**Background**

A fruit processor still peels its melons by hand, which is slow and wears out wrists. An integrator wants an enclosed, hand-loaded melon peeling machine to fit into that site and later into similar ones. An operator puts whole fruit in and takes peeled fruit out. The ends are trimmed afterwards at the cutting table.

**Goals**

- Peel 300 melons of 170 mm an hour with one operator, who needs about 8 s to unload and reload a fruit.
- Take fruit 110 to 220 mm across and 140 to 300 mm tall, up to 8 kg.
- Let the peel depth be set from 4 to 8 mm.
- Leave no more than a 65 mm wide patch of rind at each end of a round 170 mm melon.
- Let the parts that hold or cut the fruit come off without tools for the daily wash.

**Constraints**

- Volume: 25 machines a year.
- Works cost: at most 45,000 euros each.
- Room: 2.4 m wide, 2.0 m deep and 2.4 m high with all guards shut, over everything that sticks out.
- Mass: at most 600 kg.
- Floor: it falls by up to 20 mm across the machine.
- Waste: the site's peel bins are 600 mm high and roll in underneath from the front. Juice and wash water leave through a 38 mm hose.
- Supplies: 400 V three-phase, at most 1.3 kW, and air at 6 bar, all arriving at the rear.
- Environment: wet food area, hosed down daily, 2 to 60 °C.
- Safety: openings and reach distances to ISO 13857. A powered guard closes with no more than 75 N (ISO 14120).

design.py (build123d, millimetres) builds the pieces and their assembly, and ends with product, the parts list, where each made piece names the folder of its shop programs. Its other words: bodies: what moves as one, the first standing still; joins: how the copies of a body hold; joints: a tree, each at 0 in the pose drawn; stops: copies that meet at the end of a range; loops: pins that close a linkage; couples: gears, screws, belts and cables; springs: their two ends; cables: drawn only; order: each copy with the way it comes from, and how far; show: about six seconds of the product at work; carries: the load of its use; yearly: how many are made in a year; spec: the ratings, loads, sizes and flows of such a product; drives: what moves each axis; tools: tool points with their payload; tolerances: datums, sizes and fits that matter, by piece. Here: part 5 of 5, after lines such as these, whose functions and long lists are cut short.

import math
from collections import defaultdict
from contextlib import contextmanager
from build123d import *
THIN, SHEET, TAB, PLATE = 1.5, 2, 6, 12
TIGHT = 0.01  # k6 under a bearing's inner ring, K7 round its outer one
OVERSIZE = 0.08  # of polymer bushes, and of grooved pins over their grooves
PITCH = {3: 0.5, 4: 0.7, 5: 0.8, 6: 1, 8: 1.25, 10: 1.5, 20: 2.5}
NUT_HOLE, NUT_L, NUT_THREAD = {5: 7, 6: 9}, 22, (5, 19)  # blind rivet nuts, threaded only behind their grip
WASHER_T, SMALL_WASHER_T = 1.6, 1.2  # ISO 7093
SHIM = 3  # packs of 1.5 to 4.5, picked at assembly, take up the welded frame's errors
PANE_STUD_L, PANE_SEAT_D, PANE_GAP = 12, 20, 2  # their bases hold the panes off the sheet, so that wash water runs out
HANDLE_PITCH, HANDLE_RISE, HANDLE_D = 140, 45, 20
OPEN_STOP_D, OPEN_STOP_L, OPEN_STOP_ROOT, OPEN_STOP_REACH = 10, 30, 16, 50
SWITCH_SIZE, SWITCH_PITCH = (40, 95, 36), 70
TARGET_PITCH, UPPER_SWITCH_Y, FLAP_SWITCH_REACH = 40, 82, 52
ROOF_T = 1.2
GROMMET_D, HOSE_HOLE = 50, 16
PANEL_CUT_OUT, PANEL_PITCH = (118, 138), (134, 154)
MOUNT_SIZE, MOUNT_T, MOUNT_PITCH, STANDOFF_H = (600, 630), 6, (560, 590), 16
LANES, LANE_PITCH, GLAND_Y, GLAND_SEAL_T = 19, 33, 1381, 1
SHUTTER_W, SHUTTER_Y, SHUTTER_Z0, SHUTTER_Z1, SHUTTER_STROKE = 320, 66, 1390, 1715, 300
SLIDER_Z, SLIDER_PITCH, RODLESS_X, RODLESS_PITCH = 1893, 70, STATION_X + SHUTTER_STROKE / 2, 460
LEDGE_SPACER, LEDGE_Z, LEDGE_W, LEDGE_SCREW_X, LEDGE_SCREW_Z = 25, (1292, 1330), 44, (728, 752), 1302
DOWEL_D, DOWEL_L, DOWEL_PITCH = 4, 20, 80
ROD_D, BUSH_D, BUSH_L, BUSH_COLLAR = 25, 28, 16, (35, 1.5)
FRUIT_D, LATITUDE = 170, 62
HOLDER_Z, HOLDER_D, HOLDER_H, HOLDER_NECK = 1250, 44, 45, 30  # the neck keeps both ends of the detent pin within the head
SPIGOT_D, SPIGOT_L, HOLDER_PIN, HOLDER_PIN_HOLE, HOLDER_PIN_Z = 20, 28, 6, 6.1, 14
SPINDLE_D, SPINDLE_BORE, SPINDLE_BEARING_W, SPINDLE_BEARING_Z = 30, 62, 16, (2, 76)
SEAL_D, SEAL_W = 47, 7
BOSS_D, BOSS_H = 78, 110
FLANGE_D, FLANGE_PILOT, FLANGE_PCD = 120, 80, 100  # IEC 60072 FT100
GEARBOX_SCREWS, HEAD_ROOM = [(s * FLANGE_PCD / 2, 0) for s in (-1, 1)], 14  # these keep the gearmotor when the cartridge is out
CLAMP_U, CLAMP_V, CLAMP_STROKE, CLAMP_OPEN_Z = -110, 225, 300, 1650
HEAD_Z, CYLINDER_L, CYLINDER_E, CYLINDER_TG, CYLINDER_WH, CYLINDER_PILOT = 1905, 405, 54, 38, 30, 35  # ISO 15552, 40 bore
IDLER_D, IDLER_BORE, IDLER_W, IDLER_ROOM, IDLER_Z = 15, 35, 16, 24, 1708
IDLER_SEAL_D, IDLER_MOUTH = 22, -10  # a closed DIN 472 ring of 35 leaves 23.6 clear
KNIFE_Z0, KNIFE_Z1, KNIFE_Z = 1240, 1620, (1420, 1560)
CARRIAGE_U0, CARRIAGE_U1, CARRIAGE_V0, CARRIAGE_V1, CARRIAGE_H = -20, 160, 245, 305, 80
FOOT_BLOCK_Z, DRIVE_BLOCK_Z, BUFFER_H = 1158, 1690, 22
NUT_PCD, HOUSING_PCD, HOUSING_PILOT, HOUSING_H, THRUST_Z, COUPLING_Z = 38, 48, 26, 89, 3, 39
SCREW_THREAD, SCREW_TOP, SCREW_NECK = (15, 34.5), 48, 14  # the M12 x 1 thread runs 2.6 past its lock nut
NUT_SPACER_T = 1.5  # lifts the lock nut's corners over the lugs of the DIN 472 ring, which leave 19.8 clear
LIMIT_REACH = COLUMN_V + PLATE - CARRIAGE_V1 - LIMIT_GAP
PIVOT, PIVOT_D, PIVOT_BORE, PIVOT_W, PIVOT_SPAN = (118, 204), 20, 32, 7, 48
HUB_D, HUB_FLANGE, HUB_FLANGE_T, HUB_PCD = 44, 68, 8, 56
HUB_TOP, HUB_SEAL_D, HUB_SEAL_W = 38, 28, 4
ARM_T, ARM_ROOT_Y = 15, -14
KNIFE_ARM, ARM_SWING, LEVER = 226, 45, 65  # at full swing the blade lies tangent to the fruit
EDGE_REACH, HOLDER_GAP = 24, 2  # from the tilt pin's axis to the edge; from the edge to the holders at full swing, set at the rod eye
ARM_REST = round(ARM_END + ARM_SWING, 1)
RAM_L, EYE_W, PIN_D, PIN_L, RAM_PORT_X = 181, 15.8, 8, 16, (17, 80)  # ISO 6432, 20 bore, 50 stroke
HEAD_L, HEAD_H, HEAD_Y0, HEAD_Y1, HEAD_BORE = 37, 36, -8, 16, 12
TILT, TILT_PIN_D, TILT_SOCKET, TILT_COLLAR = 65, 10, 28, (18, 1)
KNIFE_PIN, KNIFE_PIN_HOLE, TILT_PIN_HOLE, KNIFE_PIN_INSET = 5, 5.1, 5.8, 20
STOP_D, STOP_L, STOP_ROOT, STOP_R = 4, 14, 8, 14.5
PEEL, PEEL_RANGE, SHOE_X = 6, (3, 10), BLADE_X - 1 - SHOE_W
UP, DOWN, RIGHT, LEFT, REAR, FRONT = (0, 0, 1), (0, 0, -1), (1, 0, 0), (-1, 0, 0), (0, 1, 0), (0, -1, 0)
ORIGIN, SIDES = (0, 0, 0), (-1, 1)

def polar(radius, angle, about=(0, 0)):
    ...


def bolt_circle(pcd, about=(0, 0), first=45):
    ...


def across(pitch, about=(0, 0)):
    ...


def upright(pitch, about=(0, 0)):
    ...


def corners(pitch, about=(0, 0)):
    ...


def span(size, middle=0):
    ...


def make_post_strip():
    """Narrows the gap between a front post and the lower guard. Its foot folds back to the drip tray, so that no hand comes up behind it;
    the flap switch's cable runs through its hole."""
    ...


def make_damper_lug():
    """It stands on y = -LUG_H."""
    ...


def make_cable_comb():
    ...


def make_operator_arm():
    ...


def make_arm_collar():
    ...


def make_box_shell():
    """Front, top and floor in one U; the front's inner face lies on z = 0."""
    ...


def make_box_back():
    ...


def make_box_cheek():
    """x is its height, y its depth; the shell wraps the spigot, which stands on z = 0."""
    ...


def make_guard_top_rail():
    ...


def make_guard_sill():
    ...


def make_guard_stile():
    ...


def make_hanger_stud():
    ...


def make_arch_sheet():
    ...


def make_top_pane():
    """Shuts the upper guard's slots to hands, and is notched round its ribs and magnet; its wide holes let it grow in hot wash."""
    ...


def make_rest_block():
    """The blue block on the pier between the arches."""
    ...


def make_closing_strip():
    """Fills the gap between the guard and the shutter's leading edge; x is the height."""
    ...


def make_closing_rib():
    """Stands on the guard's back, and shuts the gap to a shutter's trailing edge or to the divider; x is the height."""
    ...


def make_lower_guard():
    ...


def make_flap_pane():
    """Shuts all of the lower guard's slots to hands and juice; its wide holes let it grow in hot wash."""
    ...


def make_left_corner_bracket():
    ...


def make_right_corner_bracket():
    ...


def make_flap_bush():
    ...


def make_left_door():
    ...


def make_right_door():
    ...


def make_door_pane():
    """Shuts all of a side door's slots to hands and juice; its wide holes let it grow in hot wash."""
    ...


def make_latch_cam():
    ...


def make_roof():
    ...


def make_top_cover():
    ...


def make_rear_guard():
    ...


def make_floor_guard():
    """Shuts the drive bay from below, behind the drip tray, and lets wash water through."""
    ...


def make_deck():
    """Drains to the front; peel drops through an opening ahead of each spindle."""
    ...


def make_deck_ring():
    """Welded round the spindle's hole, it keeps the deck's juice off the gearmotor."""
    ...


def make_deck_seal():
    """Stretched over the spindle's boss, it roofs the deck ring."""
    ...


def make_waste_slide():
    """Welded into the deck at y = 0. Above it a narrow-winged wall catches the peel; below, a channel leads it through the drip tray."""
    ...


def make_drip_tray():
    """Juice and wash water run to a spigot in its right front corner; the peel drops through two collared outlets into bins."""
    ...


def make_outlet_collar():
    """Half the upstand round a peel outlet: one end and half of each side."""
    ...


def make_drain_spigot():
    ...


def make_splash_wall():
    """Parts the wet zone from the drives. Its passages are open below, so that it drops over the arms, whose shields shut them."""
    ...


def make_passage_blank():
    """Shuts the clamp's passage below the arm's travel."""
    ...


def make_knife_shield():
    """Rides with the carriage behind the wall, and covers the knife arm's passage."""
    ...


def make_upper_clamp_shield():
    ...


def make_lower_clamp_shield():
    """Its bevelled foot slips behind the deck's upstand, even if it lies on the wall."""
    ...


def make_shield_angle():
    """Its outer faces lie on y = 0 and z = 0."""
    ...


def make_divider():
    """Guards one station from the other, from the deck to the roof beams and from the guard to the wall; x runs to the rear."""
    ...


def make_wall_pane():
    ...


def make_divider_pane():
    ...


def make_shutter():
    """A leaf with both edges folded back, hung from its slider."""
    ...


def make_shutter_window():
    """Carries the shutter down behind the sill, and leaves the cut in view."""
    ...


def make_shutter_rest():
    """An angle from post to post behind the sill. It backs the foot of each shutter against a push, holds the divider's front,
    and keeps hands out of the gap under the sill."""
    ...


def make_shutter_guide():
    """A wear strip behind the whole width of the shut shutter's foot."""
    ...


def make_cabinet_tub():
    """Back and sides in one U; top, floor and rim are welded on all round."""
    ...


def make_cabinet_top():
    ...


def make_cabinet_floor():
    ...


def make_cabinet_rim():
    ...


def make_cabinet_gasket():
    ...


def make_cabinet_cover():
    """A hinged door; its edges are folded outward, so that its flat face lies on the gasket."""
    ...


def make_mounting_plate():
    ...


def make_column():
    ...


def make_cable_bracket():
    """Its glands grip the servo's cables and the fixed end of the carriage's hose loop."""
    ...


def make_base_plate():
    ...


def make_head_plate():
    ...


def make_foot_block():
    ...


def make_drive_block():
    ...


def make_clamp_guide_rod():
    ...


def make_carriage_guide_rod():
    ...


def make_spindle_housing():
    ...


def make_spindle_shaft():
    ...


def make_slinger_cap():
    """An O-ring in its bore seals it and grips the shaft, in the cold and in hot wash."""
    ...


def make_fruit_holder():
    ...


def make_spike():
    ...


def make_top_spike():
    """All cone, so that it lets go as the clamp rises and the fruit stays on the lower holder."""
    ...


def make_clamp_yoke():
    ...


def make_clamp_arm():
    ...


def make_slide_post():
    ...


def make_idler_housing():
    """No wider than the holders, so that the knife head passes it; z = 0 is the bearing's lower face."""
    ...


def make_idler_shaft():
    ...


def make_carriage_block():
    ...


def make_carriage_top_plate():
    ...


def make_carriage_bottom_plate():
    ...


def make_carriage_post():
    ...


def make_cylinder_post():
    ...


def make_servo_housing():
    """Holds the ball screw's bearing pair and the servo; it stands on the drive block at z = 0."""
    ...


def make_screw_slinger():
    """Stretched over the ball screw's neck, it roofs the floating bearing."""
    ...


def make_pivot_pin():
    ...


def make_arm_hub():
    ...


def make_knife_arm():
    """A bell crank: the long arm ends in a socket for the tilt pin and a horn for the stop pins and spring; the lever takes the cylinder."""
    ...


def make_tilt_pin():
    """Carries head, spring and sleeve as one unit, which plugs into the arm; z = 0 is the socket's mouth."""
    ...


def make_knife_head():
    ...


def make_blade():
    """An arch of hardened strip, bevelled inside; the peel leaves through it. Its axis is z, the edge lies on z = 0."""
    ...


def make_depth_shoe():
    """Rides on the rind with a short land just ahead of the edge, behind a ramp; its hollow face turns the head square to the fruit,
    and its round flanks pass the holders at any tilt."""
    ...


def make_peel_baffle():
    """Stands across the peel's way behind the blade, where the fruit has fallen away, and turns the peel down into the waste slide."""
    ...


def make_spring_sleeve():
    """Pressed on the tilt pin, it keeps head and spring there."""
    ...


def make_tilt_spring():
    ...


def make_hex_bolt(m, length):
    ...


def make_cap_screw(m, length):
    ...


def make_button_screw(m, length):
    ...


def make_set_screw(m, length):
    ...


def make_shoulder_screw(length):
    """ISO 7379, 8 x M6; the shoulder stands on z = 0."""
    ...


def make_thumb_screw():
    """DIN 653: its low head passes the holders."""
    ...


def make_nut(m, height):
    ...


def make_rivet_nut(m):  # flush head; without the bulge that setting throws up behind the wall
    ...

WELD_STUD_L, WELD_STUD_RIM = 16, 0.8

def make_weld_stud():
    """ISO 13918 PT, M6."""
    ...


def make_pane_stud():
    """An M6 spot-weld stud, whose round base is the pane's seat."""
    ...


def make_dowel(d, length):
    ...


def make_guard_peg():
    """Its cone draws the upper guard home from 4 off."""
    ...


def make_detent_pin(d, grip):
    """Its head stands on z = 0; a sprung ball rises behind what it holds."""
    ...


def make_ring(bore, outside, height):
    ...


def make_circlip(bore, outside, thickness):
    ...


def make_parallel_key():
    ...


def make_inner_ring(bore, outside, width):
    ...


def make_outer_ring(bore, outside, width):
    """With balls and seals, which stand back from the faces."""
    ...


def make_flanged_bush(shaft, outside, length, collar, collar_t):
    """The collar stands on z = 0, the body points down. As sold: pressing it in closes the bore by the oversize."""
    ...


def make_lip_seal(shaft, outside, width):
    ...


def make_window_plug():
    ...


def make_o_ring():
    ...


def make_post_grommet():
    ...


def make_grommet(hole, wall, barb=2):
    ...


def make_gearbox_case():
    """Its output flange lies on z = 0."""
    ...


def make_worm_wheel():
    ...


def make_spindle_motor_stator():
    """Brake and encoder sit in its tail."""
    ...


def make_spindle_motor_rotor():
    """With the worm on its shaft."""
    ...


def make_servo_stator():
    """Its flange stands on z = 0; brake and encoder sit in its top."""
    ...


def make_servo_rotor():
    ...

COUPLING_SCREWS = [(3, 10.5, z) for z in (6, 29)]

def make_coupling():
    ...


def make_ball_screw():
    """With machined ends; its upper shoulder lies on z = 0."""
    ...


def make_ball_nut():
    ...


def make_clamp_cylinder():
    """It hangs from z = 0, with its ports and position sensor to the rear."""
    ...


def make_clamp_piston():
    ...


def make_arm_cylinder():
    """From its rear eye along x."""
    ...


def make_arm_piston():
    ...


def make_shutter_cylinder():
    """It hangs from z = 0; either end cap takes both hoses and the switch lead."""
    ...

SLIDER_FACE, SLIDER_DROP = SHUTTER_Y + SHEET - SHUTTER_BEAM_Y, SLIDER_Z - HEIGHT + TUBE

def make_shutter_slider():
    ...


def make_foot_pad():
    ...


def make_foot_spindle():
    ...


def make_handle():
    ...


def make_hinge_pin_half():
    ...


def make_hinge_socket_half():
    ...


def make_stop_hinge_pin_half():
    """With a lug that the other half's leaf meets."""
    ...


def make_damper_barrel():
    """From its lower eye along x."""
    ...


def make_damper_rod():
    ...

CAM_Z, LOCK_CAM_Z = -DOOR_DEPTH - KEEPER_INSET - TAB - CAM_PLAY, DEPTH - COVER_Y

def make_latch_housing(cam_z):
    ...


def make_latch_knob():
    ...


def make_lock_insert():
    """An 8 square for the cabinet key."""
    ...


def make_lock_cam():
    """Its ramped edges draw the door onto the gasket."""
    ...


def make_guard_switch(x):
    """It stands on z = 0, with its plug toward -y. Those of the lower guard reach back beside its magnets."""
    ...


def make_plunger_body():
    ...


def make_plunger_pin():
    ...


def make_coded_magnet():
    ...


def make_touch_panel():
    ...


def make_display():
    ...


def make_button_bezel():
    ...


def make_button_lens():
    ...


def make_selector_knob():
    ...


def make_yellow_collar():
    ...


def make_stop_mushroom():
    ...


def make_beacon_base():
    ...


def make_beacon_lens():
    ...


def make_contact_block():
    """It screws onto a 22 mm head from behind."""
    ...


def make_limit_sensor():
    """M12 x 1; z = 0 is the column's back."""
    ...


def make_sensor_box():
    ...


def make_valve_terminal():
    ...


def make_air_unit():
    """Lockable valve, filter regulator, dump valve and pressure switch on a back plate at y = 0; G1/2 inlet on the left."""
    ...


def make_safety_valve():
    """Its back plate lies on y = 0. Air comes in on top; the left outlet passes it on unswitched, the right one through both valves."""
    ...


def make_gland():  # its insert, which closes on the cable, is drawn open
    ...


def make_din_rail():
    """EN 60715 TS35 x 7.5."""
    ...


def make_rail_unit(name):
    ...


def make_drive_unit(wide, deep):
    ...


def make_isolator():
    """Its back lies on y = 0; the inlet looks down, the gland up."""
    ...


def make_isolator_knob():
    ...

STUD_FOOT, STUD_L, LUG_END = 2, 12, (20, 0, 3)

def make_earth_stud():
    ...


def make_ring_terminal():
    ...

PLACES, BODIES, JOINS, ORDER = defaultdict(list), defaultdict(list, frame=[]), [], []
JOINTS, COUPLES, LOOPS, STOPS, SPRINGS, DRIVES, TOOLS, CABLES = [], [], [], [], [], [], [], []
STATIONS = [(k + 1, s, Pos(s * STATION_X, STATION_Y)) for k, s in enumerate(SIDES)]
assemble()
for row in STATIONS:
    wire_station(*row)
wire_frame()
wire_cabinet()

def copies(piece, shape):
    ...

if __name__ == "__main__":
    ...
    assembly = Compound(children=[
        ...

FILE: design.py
        *copies("Post strip", make_post_strip()),  # Post strip
        *copies("Damper lug", make_damper_lug()),  # Damper lug
        *copies("Hinge pin half", make_hinge_pin_half()),  # Hinge pin half
        *copies("Operator arm", make_operator_arm()),  # Operator arm
        *copies("Arm collar", make_arm_collar()),  # Arm collar
        *copies("Foot spindle", make_foot_spindle()),  # Foot spindle
        *copies("Foot pad", make_foot_pad()),  # Foot pad
        *copies("Thin nut M20", make_nut(20, 10)),  # Thin nut M20
        *copies("Washer M20", make_ring(21, 37, 3)),  # Washer M20
        *copies("Post grommet", make_post_grommet()),  # Post grommet
        *copies("Cable comb", make_cable_comb()),  # Cable comb
        *copies("Rivet nut M5", make_rivet_nut(5)),  # Rivet nut M5
        *copies("Rivet nut M6", make_rivet_nut(6)),  # Rivet nut M6
        *copies("Large washer M6", make_ring(6.4, 18, WASHER_T)),  # Large washer M6
        *copies("Button screw M6x16", make_button_screw(6, 16)),  # Button screw M6x16
        *copies("Column", make_column()),  # Column
        *copies("Column dowel", make_dowel(DOWEL_D + TIGHT, DOWEL_L)),  # Column dowel
        *copies("Shim pack M8", make_ring(8.4, 24, SHIM)),  # Shim pack M8
        *copies("Hex bolt with thread lock M8x20", make_hex_bolt(8, 20)),  # Hex bolt with thread lock M8x20
        *copies("Hex bolt with thread lock M8x25", make_hex_bolt(8, 25)),  # Hex bolt with thread lock M8x25
        *copies("Foot block", make_foot_block()),  # Foot block
        *copies("Carriage guide rod", make_carriage_guide_rod()),  # Carriage guide rod
        *copies("Hex bolt with thread lock M10x25", make_hex_bolt(10, 25)),  # Hex bolt with thread lock M10x25
        *copies("Buffer", make_ring(ROD_D - 0.4, 44, BUFFER_H)),  # Buffer
        *copies("Carriage block", make_carriage_block()),  # Carriage block
        *copies("Guide bush", make_flanged_bush(ROD_D, BUSH_D, BUSH_L, *BUSH_COLLAR)),  # Guide bush
        *copies("Carriage post", make_carriage_post()),  # Carriage post
        *copies("Carriage bottom plate", make_carriage_bottom_plate()),  # Carriage bottom plate
        *copies("Pivot pin", make_pivot_pin()),  # Pivot pin
        *copies("Pivot bearing inner ring", make_inner_ring(PIVOT_D, PIVOT_BORE, PIVOT_W)),  # Pivot bearing inner ring
        *copies("Pivot bearing outer ring", make_outer_ring(PIVOT_D, PIVOT_BORE, PIVOT_W)),  # Pivot bearing outer ring
        *copies("Arm hub", make_arm_hub()),  # Arm hub
        *copies("Circlip 32", make_circlip(27.3, 33.7, 1.2)),  # Circlip 32
        *copies("Hub seal", make_lip_seal(PIVOT_D, HUB_SEAL_D, HUB_SEAL_W)),  # Hub seal
        *copies("Knife arm", make_knife_arm()),  # Knife arm
        *copies("Cap screw M5x25", make_cap_screw(5, 25)),  # Cap screw M5x25
        *copies("Spring sleeve", make_spring_sleeve()),  # Spring sleeve
        *copies("Tilt spring", make_tilt_spring()),  # Tilt spring
        *copies("Knife head", make_knife_head()),  # Knife head
        *copies("Tilt bush", make_flanged_bush(TILT_PIN_D, HEAD_BORE, 10, *TILT_COLLAR)),  # Tilt bush
        *copies("Tilt pin", make_tilt_pin()),  # Tilt pin
        *copies("Knife detent pin", make_detent_pin(KNIFE_PIN, ARM_T)),  # Knife detent pin
        *copies("Stop pin", make_dowel(STOP_D + OVERSIZE, STOP_L)),  # Stop pin
        *copies("Set screw with locking patch M5x20", make_set_screw(5, 20)),  # Set screw with locking patch M5x20
        *copies("Peel baffle", make_peel_baffle()),  # Peel baffle
        *copies("Blade", make_blade()),  # Blade
        *copies("Button screw with locking patch M4x8", make_button_screw(4, 8)),  # Button screw with locking patch M4x8
        *copies("Depth shoe", make_depth_shoe()),  # Depth shoe
        *copies("Thumb screw", make_thumb_screw()),  # Thumb screw
        *copies("Cylinder post", make_cylinder_post()),  # Cylinder post
        *copies("Arm cylinder", make_arm_cylinder()),  # Arm cylinder
        *copies("Arm piston", make_arm_piston()),  # Arm piston
        *copies("Shoulder screw 8x16", make_shoulder_screw(PIN_L)),  # Shoulder screw 8x16
        *copies("Carriage top plate", make_carriage_top_plate()),  # Carriage top plate
        *copies("Ball nut", make_ball_nut()),  # Ball nut
        *copies("Ball screw", make_ball_screw()),  # Ball screw
        *copies("Screw slinger", make_screw_slinger()),  # Screw slinger
        *copies("Cap screw M5x16", make_cap_screw(5, 16)),  # Cap screw M5x16
        *copies("Floating bearing inner ring", make_inner_ring(10, HOUSING_PILOT, 8)),  # Floating bearing inner ring
        *copies("Floating bearing outer ring", make_outer_ring(10, HOUSING_PILOT, 8)),  # Floating bearing outer ring
        *copies("Drive block", make_drive_block()),  # Drive block
        *copies("Servo housing", make_servo_housing()),  # Servo housing
        *copies("Window plug", make_window_plug()),  # Window plug
        *copies("Hex bolt M6x25", make_hex_bolt(6, 25)),  # Hex bolt M6x25
        *copies("Thrust bearing inner ring", make_inner_ring(12, 28, 8)),  # Thrust bearing inner ring
        *copies("Thrust bearing outer ring", make_outer_ring(12, 28, 8)),  # Thrust bearing outer ring
        *copies("Circlip 28", make_circlip(23.6, 29.4, 1.2)),  # Circlip 28
        *copies("Lock nut spacer", make_ring(12.1, 18, NUT_SPACER_T)),  # Lock nut spacer
        *copies("Self-locking nut M12", make_nut(12, 14.4)),  # Self-locking nut M12
        *copies("Servo stator", make_servo_stator()),  # Servo stator
        *copies("Servo rotor", make_servo_rotor()),  # Servo rotor
        *copies("Coupling", make_coupling()),  # Coupling
        *copies("Base plate", make_base_plate()),  # Base plate
        *copies("Clamp guide rod", make_clamp_guide_rod()),  # Clamp guide rod
        *copies("Clamp yoke", make_clamp_yoke()),  # Clamp yoke
        *copies("Slide post", make_slide_post()),  # Slide post
        *copies("Clamp arm", make_clamp_arm()),  # Clamp arm
        *copies("Idler shaft", make_idler_shaft()),  # Idler shaft
        *copies("Idler bearing inner ring", make_inner_ring(IDLER_D, IDLER_BORE, IDLER_W)),  # Idler bearing inner ring
        *copies("Idler bearing outer ring", make_outer_ring(IDLER_D, IDLER_BORE, IDLER_W)),  # Idler bearing outer ring
        *copies("Shaft circlip 15", make_circlip(14.3, 18.7, 1)),  # Shaft circlip 15
        *copies("Idler housing", make_idler_housing()),  # Idler housing
        *copies("Circlip 35", make_circlip(30.2, 37, 1.5)),  # Circlip 35
        *copies("Idler seal", make_lip_seal(IDLER_SEAL_D, IDLER_BORE, SEAL_W)),  # Idler seal
        *copies("Head plate", make_head_plate()),  # Head plate
        *copies("Clamp cylinder", make_clamp_cylinder()),  # Clamp cylinder
        *copies("Clamp piston", make_clamp_piston()),  # Clamp piston
        *copies("Rod nut M12", make_nut(12, 10.8)),  # Rod nut M12
        *copies("Fruit holder", make_fruit_holder()),  # Fruit holder
        *copies("Spike", make_spike()),  # Spike
        *copies("Top spike", make_top_spike()),  # Top spike
        *copies("Holder detent pin", make_detent_pin(HOLDER_PIN, HOLDER_NECK)),  # Holder detent pin
        *copies("Limit sensor", make_limit_sensor()),  # Limit sensor
        *copies("Thin nut M12", make_nut(12, 6)),  # Thin nut M12
        *copies("Cable bracket", make_cable_bracket()),  # Cable bracket
        *copies("Sensor box", make_sensor_box()),  # Sensor box
        *copies("Spindle shaft", make_spindle_shaft()),  # Spindle shaft
        *copies("Spindle bearing inner ring", make_inner_ring(SPINDLE_D, SPINDLE_BORE, SPINDLE_BEARING_W)),  # Spindle bearing inner ring
        *copies("Spindle bearing outer ring", make_outer_ring(SPINDLE_D, SPINDLE_BORE, SPINDLE_BEARING_W)),  # Spindle bearing outer ring
        *copies("Spindle housing", make_spindle_housing()),  # Spindle housing
        *copies("Circlip 62", make_circlip(54, 65, 2)),  # Circlip 62
        *copies("Lip seal", make_lip_seal(SPINDLE_D, SEAL_D, SEAL_W)),  # Lip seal
        *copies("Parallel key", make_parallel_key()),  # Parallel key
        *copies("Gearbox case", make_gearbox_case()),  # Gearbox case
        *copies("Worm wheel", make_worm_wheel()),  # Worm wheel
        *copies("Spindle motor stator", make_spindle_motor_stator()),  # Spindle motor stator
        *copies("Spindle motor rotor", make_spindle_motor_rotor()),  # Spindle motor rotor
        *copies("Hex bolt M8x35", make_hex_bolt(8, 35)),  # Hex bolt M8x35
        *copies("Cap screw M8x25", make_cap_screw(8, 25)),  # Cap screw M8x25
        *copies("Deck", make_deck()),  # Deck
        *copies("Deck ring", make_deck_ring()),  # Deck ring
        *copies("Shim pack M6", make_ring(6.4, 18, SHIM)),  # Shim pack M6
        *copies("Hex bolt M6x12", make_hex_bolt(6, 12)),  # Hex bolt M6x12
        *copies("Hex bolt M6x16", make_hex_bolt(6, 16)),  # Hex bolt M6x16
        *copies("Hex bolt M6x20", make_hex_bolt(6, 20)),  # Hex bolt M6x20
        *copies("Hex bolt M6x40", make_hex_bolt(6, 40)),  # Hex bolt M6x40
        *copies("Deck seal", make_deck_seal()),  # Deck seal
        *copies("Slinger cap", make_slinger_cap()),  # Slinger cap
        *copies("O-ring", make_o_ring()),  # O-ring
        *copies("Waste slide", make_waste_slide()),  # Waste slide
        *copies("Nut M6", make_nut(6, 5.2)),  # Nut M6
        *copies("Splash wall", make_splash_wall()),  # Splash wall
        *copies("Button screw M4x20", make_button_screw(4, 20)),  # Button screw M4x20
        *copies("Shield angle", make_shield_angle()),  # Shield angle
        *copies("Lower clamp shield", make_lower_clamp_shield()),  # Lower clamp shield
        *copies("Upper clamp shield", make_upper_clamp_shield()),  # Upper clamp shield
        *copies("Knife shield", make_knife_shield()),  # Knife shield
        *copies("Button screw with locking patch M4x10", make_button_screw(4, 10)),  # Button screw with locking patch M4x10
        *copies("Passage blank", make_passage_blank()),  # Passage blank
        *copies("Nut M4", make_nut(4, 3.2)),  # Nut M4
        *copies("Wall pane", make_wall_pane()),  # Wall pane
        *copies("Divider", make_divider()),  # Divider
        *copies("Divider pane", make_divider_pane()),  # Divider pane
        *copies("Grommet", make_grommet(GROMMET_D, THIN)),  # Grommet
        *copies("Drip tray", make_drip_tray()),  # Drip tray
        *copies("Drain spigot", make_drain_spigot()),  # Drain spigot
        *copies("Outlet collar", make_outlet_collar()),  # Outlet collar
        *copies("Floor guard", make_floor_guard()),  # Floor guard
        *copies("Cap screw M3x10", make_cap_screw(3, 10)),  # Cap screw M3x10
        *copies("Roof", make_roof()),  # Roof
        *copies("Hose grommet", make_grommet(HOSE_HOLE, ROOF_T, barb=1)),  # Hose grommet
        *copies("Valve terminal", make_valve_terminal()),  # Valve terminal
        *copies("Top cover", make_top_cover()),  # Top cover
        *copies("Cabinet tub", make_cabinet_tub()),  # Cabinet tub
        *copies("Cabinet rim", make_cabinet_rim()),  # Cabinet rim
        *copies("Cabinet top", make_cabinet_top()),  # Cabinet top
        *copies("Cabinet floor", make_cabinet_floor()),  # Cabinet floor
        *copies("Weld boss", make_ring(6, 16, STANDOFF_H)),  # Weld boss
        *copies("Earth stud", make_earth_stud()),  # Earth stud
        *copies("Ring terminal", make_ring_terminal()),  # Ring terminal
        *copies("Button screw M4x12", make_button_screw(4, 12)),  # Button screw M4x12
        *copies("Gland seal", make_ring(16, 21, GLAND_SEAL_T)),  # Gland seal
        *copies("Cable gland", make_gland()),  # Cable gland
        *copies("Thin nut M16", make_nut(16, 8)),  # Thin nut M16
        *copies("Mounting plate", make_mounting_plate()),  # Mounting plate
        *copies("DIN rail", make_din_rail()),  # DIN rail
        *copies("Inverter", make_drive_unit(72, 130)),  # Inverter
        *copies("Servo drive", make_drive_unit(55, 150)),  # Servo drive
        *copies("Button screw M4x10", make_button_screw(4, 10)),  # Button screw M4x10
        *copies("Terminal strip", make_rail_unit("Terminal strip")),  # Terminal strip
        *copies("Breaker group", make_rail_unit("Breaker group")),  # Breaker group
        *copies("Contactor", make_rail_unit("Contactor")),  # Contactor
        *copies("Power supply", make_rail_unit("Power supply")),  # Power supply
        *copies("Safety controller", make_rail_unit("Safety controller")),  # Safety controller
        *copies("PLC", make_rail_unit("PLC")),  # PLC
        *copies("Cabinet gasket", make_cabinet_gasket()),  # Cabinet gasket
        *copies("Cabinet cover", make_cabinet_cover()),  # Cabinet cover
        *copies("Stop hinge socket half", make_hinge_socket_half()),  # Stop hinge socket half
        *copies("Stop hinge pin half", make_stop_hinge_pin_half()),  # Stop hinge pin half
        *copies("Lock housing", make_latch_housing(LOCK_CAM_Z)),  # Lock housing
        *copies("Lock insert", make_lock_insert()),  # Lock insert
        *copies("Lock cam", make_lock_cam()),  # Lock cam
        *copies("Isolator knob", make_isolator_knob()),  # Isolator knob
        *copies("Contact block", make_contact_block()),  # Contact block
        *copies("Mains inlet and isolator", make_isolator()),  # Mains inlet and isolator
        *copies("Rear guard", make_rear_guard()),  # Rear guard
        *copies("Air unit", make_air_unit()),  # Air unit
        *copies("Safety valve", make_safety_valve()),  # Safety valve
        *copies("Guard switch", make_guard_switch(span(SWITCH_SIZE[0]))),  # Guard switch
        *copies("Left door", make_left_door()),  # Left door
        *copies("Hinge socket half", make_hinge_socket_half()),  # Hinge socket half
        *copies("Handle", make_handle()),  # Handle
        *copies("Coded magnet", make_coded_magnet()),  # Coded magnet
        *copies("Latch housing", make_latch_housing(CAM_Z)),  # Latch housing
        *copies("Latch knob", make_latch_knob()),  # Latch knob
        *copies("Latch cam", make_latch_cam()),  # Latch cam
        *copies("Large washer M5", make_ring(5.3, 15, SMALL_WASHER_T)),  # Large washer M5
        *copies("Button screw M5x16", make_button_screw(5, 16)),  # Button screw M5x16
        *copies("Right door", make_right_door()),  # Right door
        *copies("Door pane", make_door_pane()),  # Door pane
        *copies("Shutter cylinder", make_shutter_cylinder()),  # Shutter cylinder
        *copies("Shutter slider", make_shutter_slider()),  # Shutter slider
        *copies("Cap screw M6x45", make_cap_screw(6, 45)),  # Cap screw M6x45
        *copies("Shutter", make_shutter()),  # Shutter
        *copies("Shutter window", make_shutter_window()),  # Shutter window
        *copies("Shutter rest", make_shutter_rest()),  # Shutter rest
        *copies("Rest spacer", make_ring(6.4, 14, LEDGE_SPACER)),  # Rest spacer
        *copies("Shutter guide", make_shutter_guide()),  # Shutter guide
        *copies("Box shell", make_box_shell()),  # Box shell
        *copies("Hex bolt M8x12", make_hex_bolt(8, 12)),  # Hex bolt M8x12
        *copies("Touch panel", make_touch_panel()),  # Touch panel
        *copies("Display", make_display()),  # Display
        *copies("Stop collar", make_yellow_collar()),  # Stop collar
        *copies("Emergency stop button", make_stop_mushroom()),  # Emergency stop button
        *copies("Reset bezel", make_button_bezel()),  # Reset bezel
        *copies("Reset button", make_button_lens()),  # Reset button
        *copies("Start bezel", make_button_bezel()),  # Start bezel
        *copies("Start button", make_button_lens()),  # Start button
        *copies("Selector bezel", make_button_bezel()),  # Selector bezel
        *copies("Selector knob", make_selector_knob()),  # Selector knob
        *copies("Beacon base", make_beacon_base()),  # Beacon base
        *copies("Beacon lens", make_beacon_lens()),  # Beacon lens
        *copies("Box cheek", make_box_cheek()),  # Box cheek
        *copies("Box back", make_box_back()),  # Box back
        *copies("Left corner bracket", make_left_corner_bracket()),  # Left corner bracket
        *copies("Guard peg", make_guard_peg()),  # Guard peg
        *copies("Open stop pin", make_dowel(OPEN_STOP_D + 2 * TIGHT, OPEN_STOP_L)),  # Open stop pin
        *copies("Left flap switch", make_guard_switch((-SWITCH_SIZE[0] / 2, FLAP_SWITCH_REACH))),  # Left flap switch
        *copies("Right flap switch", make_guard_switch((-FLAP_SWITCH_REACH, SWITCH_SIZE[0] / 2))),  # Right flap switch
        *copies("Stay plunger body", make_plunger_body()),  # Stay plunger body
        *copies("Stay plunger pin", make_plunger_pin()),  # Stay plunger pin
        *copies("Right corner bracket", make_right_corner_bracket()),  # Right corner bracket
        *copies("Lower guard", make_lower_guard()),  # Lower guard
        *copies("Weld stud", make_weld_stud()),  # Weld stud
        *copies("Pane stud", make_pane_stud()),  # Pane stud
        *copies("Flap pane", make_flap_pane()),  # Flap pane
        *copies("Self-locking nut M6", make_nut(6, 7)),  # Self-locking nut M6
        *copies("Damper barrel", make_damper_barrel()),  # Damper barrel
        *copies("Damper rod", make_damper_rod()),  # Damper rod
        *copies("Flap bush", make_flap_bush()),  # Flap bush
        *copies("Guard sill", make_guard_sill()),  # Guard sill
        *copies("Guard stile", make_guard_stile()),  # Guard stile
        *copies("Guard top rail", make_guard_top_rail()),  # Guard top rail
        *copies("Arch sheet", make_arch_sheet()),  # Arch sheet
        *copies("Top pane", make_top_pane()),  # Top pane
        *copies("Hanger stud", make_hanger_stud()),  # Hanger stud
        *copies("Rest block", make_rest_block()),  # Rest block
        *copies("Closing strip", make_closing_strip()),  # Closing strip
        *copies("Closing rib", make_closing_rib()),  # Closing rib
    ])

STEEL, BLUE, WHITE = "stainless steel", "#26358c plastic", "#f0eee4 plastic"
SPRING_STEEL = "stainless spring steel 301"
MADE = {
    ("stainless steel 304", STEEL): [
        "Left front post", "Right front post", "Rear post", "Low side rail", "Mid side rail", "Top side rail", "Cross rail", "Column beam", "Shutter beam",
        "Cable rail", "Rear low rail", "Cabinet rail", "Rear top rail", "Beam pad", "Post cap", "Leg plug", "Guard cradle", "Latch keeper", "Guard stop",
        "Operator arm", "Arm collar", "Box shell", "Box back", "Guard sill", "Guard stile", "Guard top rail", "Hanger stud", "Arch sheet", "Lower guard",
        "Left corner bracket", "Right corner bracket", "Left door", "Right door", "Latch cam", "Roof", "Top cover", "Rear guard", "Deck", "Waste slide",
        "Drip tray", "Splash wall", "Divider", "Cabinet tub", "Cabinet rim", "Cabinet cover", "Column", "Base plate", "Head plate", "Foot block", "Drive block",
        "Spindle housing", "Clamp yoke", "Clamp arm", "Slide post", "Idler housing", "Carriage top plate", "Carriage bottom plate", "Carriage post",
        "Cylinder post", "Servo housing", "Pivot pin", "Arm hub", "Knife arm", "Peel baffle", "Shutter", "Shutter rest", "Cable bracket", "Cabinet top",
        "Cabinet floor", "Closing rib", "Post strip", "Damper lug", "Deck ring", "Passage blank", "Shield angle", "Outlet collar", "Drain spigot", "Floor guard"],
    ("stainless steel 316", STEEL): ["Clamp guide rod", "Carriage guide rod", "Spindle shaft", "Idler shaft", "Fruit holder", "Spike", "Top spike", "Knife head"],
    ("stainless steel 420", STEEL): ["Blade", "Tilt pin"],
    (SPRING_STEEL, STEEL): ["Tilt spring"],
    ("aluminium 5052-H32", "aluminium"): ["Mounting plate"],
    ("acetal (POM)", BLUE): ["Carriage block", "Slinger cap", "Depth shoe", "Spring sleeve", "Knife shield", "Upper clamp shield", "Lower clamp shield"],
    ("acetal (POM)", WHITE): ["Flap bush", "Shutter guide", "Closing strip"],
    ("HDPE", BLUE): ["Box cheek", "Rest block", "Cable comb"],
    ("PC", "clear"): ["Shutter window", "Wall pane", "Divider pane", "Flap pane", "Door pane", "Top pane"],
    ("rubber EPDM", "#2a6fd6 rubber"): ["Deck seal", "Screw slinger"],
    ("foam", "black rubber"): ["Cabinet gasket"],  # closed-cell EPDM sponge
}


def thread(male, d, start, way, length, pitch=None):
    return {"male": male, "d": d, "pitch": pitch or PITCH[d], "from": list(Vector(start)), "to": list(Vector(start) + Vector(way) * length)}


def tapped(d, points, way, length):
    return [thread(False, d, p, way, length) for p in points]


def bought(name, finish=STEEL, grams=None, threads=None, material=None, **more):
    material = material or ("stainless steel 304" if finish == STEEL else None)
    return {"bought": name, "finish": finish, **{k: v for k, v in dict(grams=grams, threads=threads, material=material).items() if v}, **more}


def control(name, base, base_finish, top, top_finish):
    return {base: bought(name, base_finish, 35, [thread(True, 22, ORIGIN, DOWN, 16, 1)]), top: bought(name, top_finish, 15)}


GEARMOTOR = "stainless worm gearbox size 50, 7.5:1, hollow shaft 25, with IEC 71 motor 400 V 370 W 1400 rpm, 4 N m spring brake 24 V and encoder, IP69K"
SERVO_MOTOR = "AC servo motor 60 mm 230 V 200 W 0.64 N m with absolute encoder and 1.3 N m brake, IP67"
BALL_SCREW = "stainless ball screw 16 x 10 with machined ends and flanged nut with wipers, in food-grade grease"
CLAMP_RAM = "pneumatic cylinder ISO 15552, bore 40, stroke 300, 6 bar, cushioned, with exhaust throttles, pilot-operated check valves and linear position encoder"
ARM_RAM = "pneumatic cylinder ISO 6432, bore 20, stroke 50, 6 bar, with exhaust throttles, rod eye and reed switch"
SHUTTER_RAM = "guided rodless pneumatic cylinder, bore 12, stroke 300, 6 bar, cushioned, with exhaust throttles and coded two-channel safety end switch"
FOOT, HINGE = "hygienic levelling foot M20, pad 90", "weld-on lift-off hinge 16 x 80"
LOCK, PANEL = "quarter-turn latch M16 with wing knob and detent", "touch panel 5.7 inch 24 V 8 W, IP66"
SAFETY_SWITCH = "coded safety switch 24 V, two channels, senses 15 mm, IP69K"
PLUNGER = "stainless weld-on index plunger, pin 8, stroke 12, sprung"
DAMPER = "stainless oil damper, tube 15, stroke 150, with eyes; damps up to 800 N as it closes, and opens freely"
STOP_HINGE, KEY_LOCK = "weld-on lift-off hinge 16 x 80 with a stop at 120 degrees", "quarter-turn cabinet lock M16 with 8 square insert and detent, IP66"
MAINS = "enclosed lockable isolator 400 V 20 A with appliance inlet IEC 60309 16 A, IP67"
YELLOW, RED, BLACK, GREY = "#e2c21a plastic", "#d0301a plastic", "black plastic", "#b9bcbd plastic"
STANDARDS = {"Hex bolt": "ISO4017", "Hex bolt with thread lock": "ISO4017", "Cap screw": "ISO4762", "Button screw": "ISO7380",
             "Button screw with locking patch": "ISO7380", "Set screw with locking patch": "ISO4026"}
BEARINGS = {"Spindle": "stainless ball bearing 6206-2RS, 30 x 62 x 16", "Idler": "stainless double-row angular contact bearing 3202-2RS, 15 x 35 x 16",
            "Thrust": "stainless angular contact bearing 7001-2RS, 12 x 28 x 8", "Pivot": "stainless ball bearing 6804-2RS, 20 x 32 x 7",
            "Floating": "stainless ball bearing 6000-2RS, 10 x 26 x 8"}
# The rod nuts and the screws of hubs, ball nuts and latch cams are set with food-grade thread lock too
BOUGHT = {
    **{piece: bought(f"{STANDARDS[kind]} {size}") for piece in PLACES for kind, _, size in [piece.rpartition(" ")] if kind in STANDARDS},
    **{f"{kind} bearing {ring} ring": bought(name, material="stainless steel 420") for kind, name in BEARINGS.items() for ring in ("inner", "outer")},
    **{f"Circlip {d}": bought(f"internal circlip DIN 472, {d}", material=SPRING_STEEL, flexible=True) for d in (28, 32, 35, 62)},
    "Shoulder screw 8x16": bought("stainless shoulder screw ISO 7379, 8 x 16, with thread lock", threads=[thread(True, 6, ORIGIN, DOWN, 11)]),
    "Shaft circlip 15": bought("external circlip DIN 471, 15", material=SPRING_STEEL, flexible=True),
    "Thumb screw": bought("stainless flat knurled thumb screw DIN 653, M5 x 16", threads=[thread(True, 5, ORIGIN, DOWN, 16)]),
    "Nut M4": bought("ISO4032 M4"),
    "Nut M6": bought("ISO4032 M6"),
    "Rod nut M12": bought("ISO4032 M12x1.25"),
    "Lock nut spacer": bought("stainless shim ring DIN 988, 12 x 18 x 1.5"),
    "Self-locking nut M6": bought("ISO7040 M6"),
    "Self-locking nut M12": bought("ISO10511 M12x1"),
    "Thin nut M12": bought("ISO4035 M12x1"),
    "Thin nut M16": bought("ISO4035 M16x1.5"),
    "Thin nut M20": bought("ISO4035 M20"),
    **{f"Rivet nut M{m}": bought(f"stainless blind rivet nut M{m}, knurled, closed end",
                                 threads=tapped(m, [(0, 0, -NUT_THREAD[0])], DOWN, NUT_THREAD[1] - NUT_THREAD[0])) for m in NUT_HOLE},
    "Large washer M6": bought("stainless large washer ISO 7093, M6"),
    "Washer M20": bought("ISO7089 M20"),
    "Large washer M5": bought("stainless large washer ISO 7093, M5"),
    "Weld boss": bought("stainless tapped weld boss M6, 16 x 16", threads=tapped(6, [ORIGIN], UP, STANDOFF_H)),
    "Weld stud": bought("stainless weld stud ISO 13918 PT, M6 x 16", threads=[thread(True, 6, (0, 0, WELD_STUD_RIM), UP, WELD_STUD_L - WELD_STUD_RIM)]),
    "Pane stud": bought("stainless spot-weld stud M6 x 12 on a round base 20 x 2", threads=[thread(True, 6, (0, 0, PANE_GAP), UP, PANE_STUD_L)]),
    "Earth stud": bought("stainless earthing weld stud M6 x 12", threads=[thread(True, 6, (0, 0, STUD_FOOT), UP, STUD_L - STUD_FOOT)]),
    "Ring terminal": bought("tinned ring terminal M6, 4 mm2", material="copper"),
    "Rest spacer": bought("stainless spacer 6.4 x 14 x 25"),
    **{f"Shim pack M{m}": bought(f"stainless shim washers for M{m}, a pack of 3 nominal") for m in (6, 8)},
    "Column dowel": bought("ISO2338 4x20"),
    "Knife detent pin": bought("stainless quick-release pin with sprung ball, 5 x 15 grip"),
    "Holder detent pin": bought("stainless quick-release pin with sprung ball, 6 x 30 grip"),
    "Stop pin": bought("stainless half-length grooved pin ISO 8745, 4 x 14"),
    "Guard peg": bought("stainless locating pin with grooved shank and conical tip, 8 x 32"),
    "Open stop pin": bought("ISO2338 10x30"),
    "Parallel key": bought("stainless parallel key DIN 6885 A, 8 x 7 x 50"),
    "Guide bush": bought("food-grade polymer flanged bush 25 x 28 x 16", BLUE, material="acetal (POM)"),
    "Tilt bush": bought("food-grade polymer flanged bush 10 x 12 x 10", BLUE, material="acetal (POM)"),
    "Lip seal": bought("rotary shaft lip seal 30 x 47 x 7", "brown rubber", material="rubber FKM"),
    "Idler seal": bought("rotary shaft lip seal 22 x 35 x 7", "brown rubber", material="rubber FKM"),
    "Hub seal": bought("rotary shaft lip seal 20 x 28 x 4", "brown rubber", material="rubber FKM"),
    "Window plug": bought("rubber blanking plug for a 24 hole", "black rubber", material="rubber EPDM"),
    "O-ring": bought("ORING 30x2", "brown rubber", material="rubber FKM"),
    "Buffer": bought("rubber buffer ring 25 x 44 x 22", "black rubber", material="rubber EPDM"),
    "Grommet": bought("rubber grommet for a 50 hole", "black rubber", material="rubber EPDM"),
    "Hose grommet": bought("rubber grommet for a 16 hole", "black rubber", material="rubber EPDM"),
    "Post grommet": bought("rubber membrane grommet for a 25 hole", "black rubber", material="rubber EPDM"),
    "Gearbox case": bought(GEARMOTOR, grams=4800, threads=tapped(8, bolt_circle(FLANGE_PCD) + GEARBOX_SCREWS, DOWN, 14)),
    "Worm wheel": bought(GEARMOTOR, "bronze", 1000),
    "Spindle motor stator": bought(GEARMOTOR, grams=8700),
    "Spindle motor rotor": bought(GEARMOTOR, grams=2600),
    "Servo stator": bought(SERVO_MOTOR, "dark grey paint", 1150),
    "Servo rotor": bought(SERVO_MOTOR, grams=280),
    "Coupling": bought("stainless bellows coupling 30 x 35 with clamping hubs, bores 10 and 14", grams=90,
                       threads=tapped(3, [(-0.5, y, z) for _, y, z in COUPLING_SCREWS], LEFT, 9)),
    "Ball screw": bought(BALL_SCREW, threads=[thread(True, 12, (0, 0, SCREW_THREAD[0]), UP, SCREW_THREAD[1] - SCREW_THREAD[0], 1)], material="stainless steel 420"),
    "Ball nut": bought(BALL_SCREW, material="stainless steel 420"),
    "Clamp cylinder": bought(CLAMP_RAM, grams=2900, threads=tapped(6, corners((CYLINDER_TG, CYLINDER_TG)), DOWN, 16)),
    "Clamp piston": bought(CLAMP_RAM, grams=750, threads=[thread(True, 12, (0, 0, -CYLINDER_L - CYLINDER_WH), DOWN, 24, 1.25)]),
    "Arm cylinder": bought(ARM_RAM, grams=230),
    "Arm piston": bought(ARM_RAM, grams=110),
    "Shutter cylinder": bought(SHUTTER_RAM, "aluminium", 900),
    "Shutter slider": bought(SHUTTER_RAM, "aluminium", 250, tapped(6, [(x, SLIDER_FACE, SLIDER_DROP) for x in span(SLIDER_PITCH)], REAR, 16)),
    "Foot pad": bought(FOOT, "#d8d5d0 plastic", 220),
    "Foot spindle": bought(FOOT, threads=[thread(True, 20, (0, 0, 60), UP, 90)]),
    "Handle": bought("bow handle, 140 centres, with M6 inserts", WHITE, 85, tapped(6, across(HANDLE_PITCH), UP, 14), "PA6-GF30"),
    "Hinge pin half": bought(HINGE),
    "Hinge socket half": bought(HINGE),
    "Latch housing": bought(LOCK, threads=[thread(True, 16, ORIGIN, DOWN, -CAM_Z - 0.2, 1.5)]),
    "Latch knob": bought(LOCK, BLACK, 45, tapped(5, [(0, 0, CAM_Z - 3.8)], UP, 17.8)),
    "Stop hinge pin half": bought(STOP_HINGE),
    "Stop hinge socket half": bought(STOP_HINGE),
    "Lock housing": bought(KEY_LOCK, threads=[thread(True, 16, ORIGIN, DOWN, -LOCK_CAM_Z - 0.2, 1.5)]),
    "Lock insert": bought(KEY_LOCK, threads=tapped(5, [(0, 0, LOCK_CAM_Z - 3.8)], UP, 17.8)),
    "Lock cam": bought("stainless ramped cam for a quarter-turn lock, 8 square"),

    "Damper barrel": bought(DAMPER),
    "Damper rod": bought(DAMPER),
    "Guard switch": bought(SAFETY_SWITCH, YELLOW, 150),
    "Left flap switch": bought(f"{SAFETY_SWITCH}, left-hand", "#5a1418 plastic", 220),
    "Right flap switch": bought(f"{SAFETY_SWITCH}, right-hand", YELLOW, 220),
    "Stay plunger body": bought(PLUNGER),
    "Stay plunger pin": bought(PLUNGER),
    "Coded magnet": bought("coded actuator magnet", GREY, 35, tapped(4, upright(TARGET_PITCH), UP, 10)),
    "Touch panel": bought(PANEL, "#3c4146 plastic", 750, tapped(4, corners(PANEL_PITCH), UP, 9.5)),
    "Display": bought(PANEL, "#f2f8fa plastic", 90),
    **control("emergency stop head 22 mm", "Stop collar", YELLOW, "Emergency stop button", RED),
    **control("blue illuminated push-button head 22 mm", "Reset bezel", STEEL, "Reset button", "#6fa4e8 plastic"),
    **control("white illuminated push-button head 22 mm", "Start bezel", STEEL, "Start button", "white plastic"),
    **control("selector head 22 mm", "Selector bezel", STEEL, "Selector knob", BLACK),
    **control("low beacon head 22 mm", "Beacon base", "white plastic", "Beacon lens", "#5a1418 plastic"),
    "Contact block": bought("contact and lamp block for 22 mm heads, 24 V, two contacts", BLACK, 40, [thread(False, 22, ORIGIN, UP, 16, 1)]),
    "Limit sensor": bought("inductive limit switch M12, 24 V, flush, range 4 mm", grams=30, threads=[thread(True, 12, (0, 0, -LIMIT_REACH), UP, LIMIT_REACH + 22, 1)]),
    "Sensor box": bought("M12 sensor distribution box, 24 V, IP69K", BLACK, 220),
    "Valve terminal": bought("valve terminal 24 V 6 W with two supply zones: a 5/2 valve in one, two 5/2 valves with proportional regulators in the other", "aluminium", 1500),
    "Air unit": bought("air service unit G1/2: lockable valve, filter regulator locked at 6 bar, 24 V dump valve, pressure switch", "aluminium", 1400),
    "Safety valve": bought("two-channel monitored safety exhaust valve G1/4, 24 V 4 W, PL e, with soft start and an unswitched outlet", "aluminium", 1100),
    "Gland seal": bought("flat sealing washer for an M16 gland", "black rubber", material="rubber EPDM"),
    "Cable gland": bought("GLAND M16", GREY),
    "DIN rail": bought("mounting rail TS35 x 7.5, 590 long", "zinc steel"),
    "Terminal strip": bought("row of rail terminals 2.5 mm2 with earth terminals, and a 2 A fused terminal for each 24 V feed", GREY, 900),
    "Breaker group": bought("circuit breakers 400 V: 3-pole 10 A and 2-pole 2 A, with neutral and earth terminals", "white plastic", 600),
    "Contactor": bought("safety contactor 400 V 9 A, coil 24 V", GREY, 350),
    "Power supply": bought("rail power supply 24 V 10 A", "aluminium", 900),
    "Safety controller": bought("safety controller 24 V, PL d, 20 safe inputs and 4 pairs of safe outputs", YELLOW, 300),
    "PLC": bought("PLC 24 V with fieldbus master and 32 inputs and outputs", "dark grey plastic", 600),
    "Inverter": bought("frequency inverter 400 V 1.5 A with brake output and safe torque off", "dark grey plastic", 1100),
    "Servo drive": bought("servo drive 230 V 1.6 A, 5 A peak, with brake output and safe torque off", BLACK, 900),
    "Mains inlet and isolator": bought(MAINS, GREY, 950),
    "Isolator knob": bought(MAINS, RED, 30),
}


def both(turns=None, height=None, shut=None, **axes):
    """One move of both stations: turns of the fruit, height of the knife, whether the shutters are shut, and further axes."""
    move = {}
    for n, side, _ in STATIONS:
        move.update({f"{axis.replace('_', ' ')} {n}": value for axis, value in axes.items()})
        if turns is not None:
            move.update({f"spindle {n}": 360 * turns, f"idler {n}": 360 * turns})
        if height is not None:
            move[f"carriage {n}"] = height - KNIFE_Z[n - 1]
        if shut is not None:
            move[f"shutter {n}"] = SHUTTER_STROKE * (shut - (side > 0))
    return move


def on_fruit(latitude):
    """Carriage, arm and head when the blade peels a round fruit at this latitude."""
    reach, rise = polar(FRUIT_D / 2 - PEEL + EDGE_REACH, latitude)
    apart = math.hypot(*PIVOT)
    heading = math.atan2(-PIVOT[1], -PIVOT[0]) + math.acos((apart ** 2 + KNIFE_ARM ** 2 - reach ** 2) / (2 * apart * KNIFE_ARM))
    return dict(height=round(HOLDER_Z + FRUIT_D / 2 + rise), knife_arm=round(ARM_REST - math.degrees(heading), 1), knife_tilt=round(TILT - latitude, 1))


def drawing(datums, *seats):
    """A turned piece's datums, and its seats as (point, band, Ra)."""
    return {"general": "ISO 2768-mK", "datums": datums, "features": [{"at": at, "size": band, "ra": ra} for at, band, ra in seats]}


# The bands count from the sizes as drawn, which gives k6 and K7 on the bearings' own sizes
TOLERANCES = {
    "Spindle housing": drawing([[FLANGE_PCD / 2, 0, 0], [FLANGE_PILOT / 2, 0, -2]],
                               ([SPINDLE_BORE / 2, 0, BOSS_H / 2], "H7", 1.6), ([SEAL_D / 2, 0, BOSS_H - SEAL_W], "H8", 1.6)),
    "Spindle shaft": drawing([[SPINDLE_D / 2 + 1, 0, SPINDLE_BEARING_Z[0] + SPINDLE_BEARING_W], [SPINDLE_D / 2, 0, SPINDLE_BEARING_Z[0]]],
                             *[([SPINDLE_D / 2, 0, z + SPINDLE_BEARING_W / 2], "js6", 0.4) for z in SPINDLE_BEARING_Z]),
    "Arm hub": drawing([[HUB_PCD / 2, 0, -ARM_T / 2], [PIVOT_BORE / 2, 0, 0]], ([PIVOT_BORE / 2, 0, 0], "H7", 1.6)),
    "Pivot pin": drawing([[PIVOT_D / 3, 0, -CARRIAGE_H / 2], [PIVOT_D / 2, 0, -PIVOT_SPAN / 2 - PIVOT_W]],
                         *[([PIVOT_D / 2, 0, z], "js6", 0.4) for z in span(PIVOT_SPAN + PIVOT_W)]),
    "together": [["Column", plate] for plate in ("Base plate", "Head plate", "Foot block", "Drive block")],
}

product = {
    "name": "Two-station melon peeling robot cell",
    "yearly": 25,
    "pieces": {**{piece: {"folder": piece.lower().replace(" ", "_"), "material": material, "finish": finish}
                  for (material, finish), pieces in MADE.items() for piece in pieces}, **BOUGHT},
    "bodies": BODIES,
    "joins": JOINS,
    "joints": sorted(JOINTS, key=lambda j: j["name"].startswith("knife tilt")),
    "stops": STOPS,
    "loops": LOOPS,
    "couples": COUPLES,
    "springs": SPRINGS,
    "drives": DRIVES,
    "tools": TOOLS,
    # Supply rails
    #   400 V three-phase with neutral and earth, 10 A, in 1.5 mm2 throughout: inlet and isolator, 10 mm cable (5 cores), breakers,
    #   two safety contactors in series (8 mm, 3 cores), terminal strip, and from there a 9 mm cable (4 cores) to each drive
    #   Neutral and earth: 7 mm cable from the breakers' terminals to the strip; earth also to studs on cabinet, door and frame, and to the motors through their cables
    #   24 V, 10 A: rail power supply, ahead of the contactors; PLC, safety controller, panel, sensors, valves, and a 6 mm cable to each drive for its logic and brake;
    #   1.5 mm2 to PLC, safety controller and terminal strip, where each feed to a drive, the panel, a sensor box, a switch or a valve has a 2 A fuse
    #   Air, 6 bar, 50 l/min: air unit, an 8 mm hose to each station's safety valve, and two from there to its valve terminal
    # At each station
    #   Spindle motor, 1.1 A, its brake and its encoder: inverter with brake output, 10 mm hybrid cable (4 x 1.5 mm2 and 4 pairs)
    #   Servo, 1.6 A and 4.8 A peak, and its brake: servo drive with brake output, 8 mm cable (6 x 0.75 mm2); encoder, 6 mm cable
    #   Two limit sensors, clamp position encoder, arm reed switch, both channels of the shutter switch: sensor box, 6 mm trunk to PLC and safety controller
    #   Clamp, arm and shutter cylinders: two hoses each from the valve terminal, whose 6 mm bus cable comes from the PLC;
    #   the fitting in each of their ports is a one-way exhaust throttle, locked at the drive's speed
    # Safety
    #   The stop button and five guard switches (a 5 mm cable each) go in two channels to the safety controller,
    #   which drops both contactors and the dump valve (5 mm cable); all four brakes close, and the check valves keep the fruit clamped
    #   While a shutter is not shut, the controller holds that station's two drives in safe torque off (a 4 mm cable each) with their brakes closed,
    #   and its safety valve (6 mm cable) vents the supply of clamp and arm; the shutter keeps its air, and the other station runs on
    "cables": CABLES,
    "order": ORDER,
    "tolerances": TOLERANCES,
    "show": [
        {"move": both(shut=True), "seconds": 0.8},
        {"move": both(clamp=CLAMP_OPEN_Z - HOLDER_Z - FRUIT_D, height=on_fruit(LATITUDE)["height"]), "seconds": 1.2},
        {"move": both(**on_fruit(LATITUDE)), "seconds": 0.4},
        *[{"move": both(turns=3 * k, **on_fruit(LATITUDE - k * LATITUDE / 3)), "seconds": 0.97, "steady": True} for k in range(1, 7)],  # 10.2 of rind a turn
        {"move": both(knife_arm=0, knife_tilt=0), "seconds": 0.4},
        {"move": both(clamp=100), "seconds": 0.7},
        {"move": both(shut=False), "seconds": 0.8},
    ],
    "carries": [{"on": [tool["on"]], "newtons": 830} for tool in TOOLS if tool["payload_kg"]],  # the fruit and the clamp's push at 6 bar
    "spec": {"grams": 450000, "volts": 400, "watts": 1300, "use": "wet, food, washed down", "celsius": [2, 60], "rpm": 1400},
}
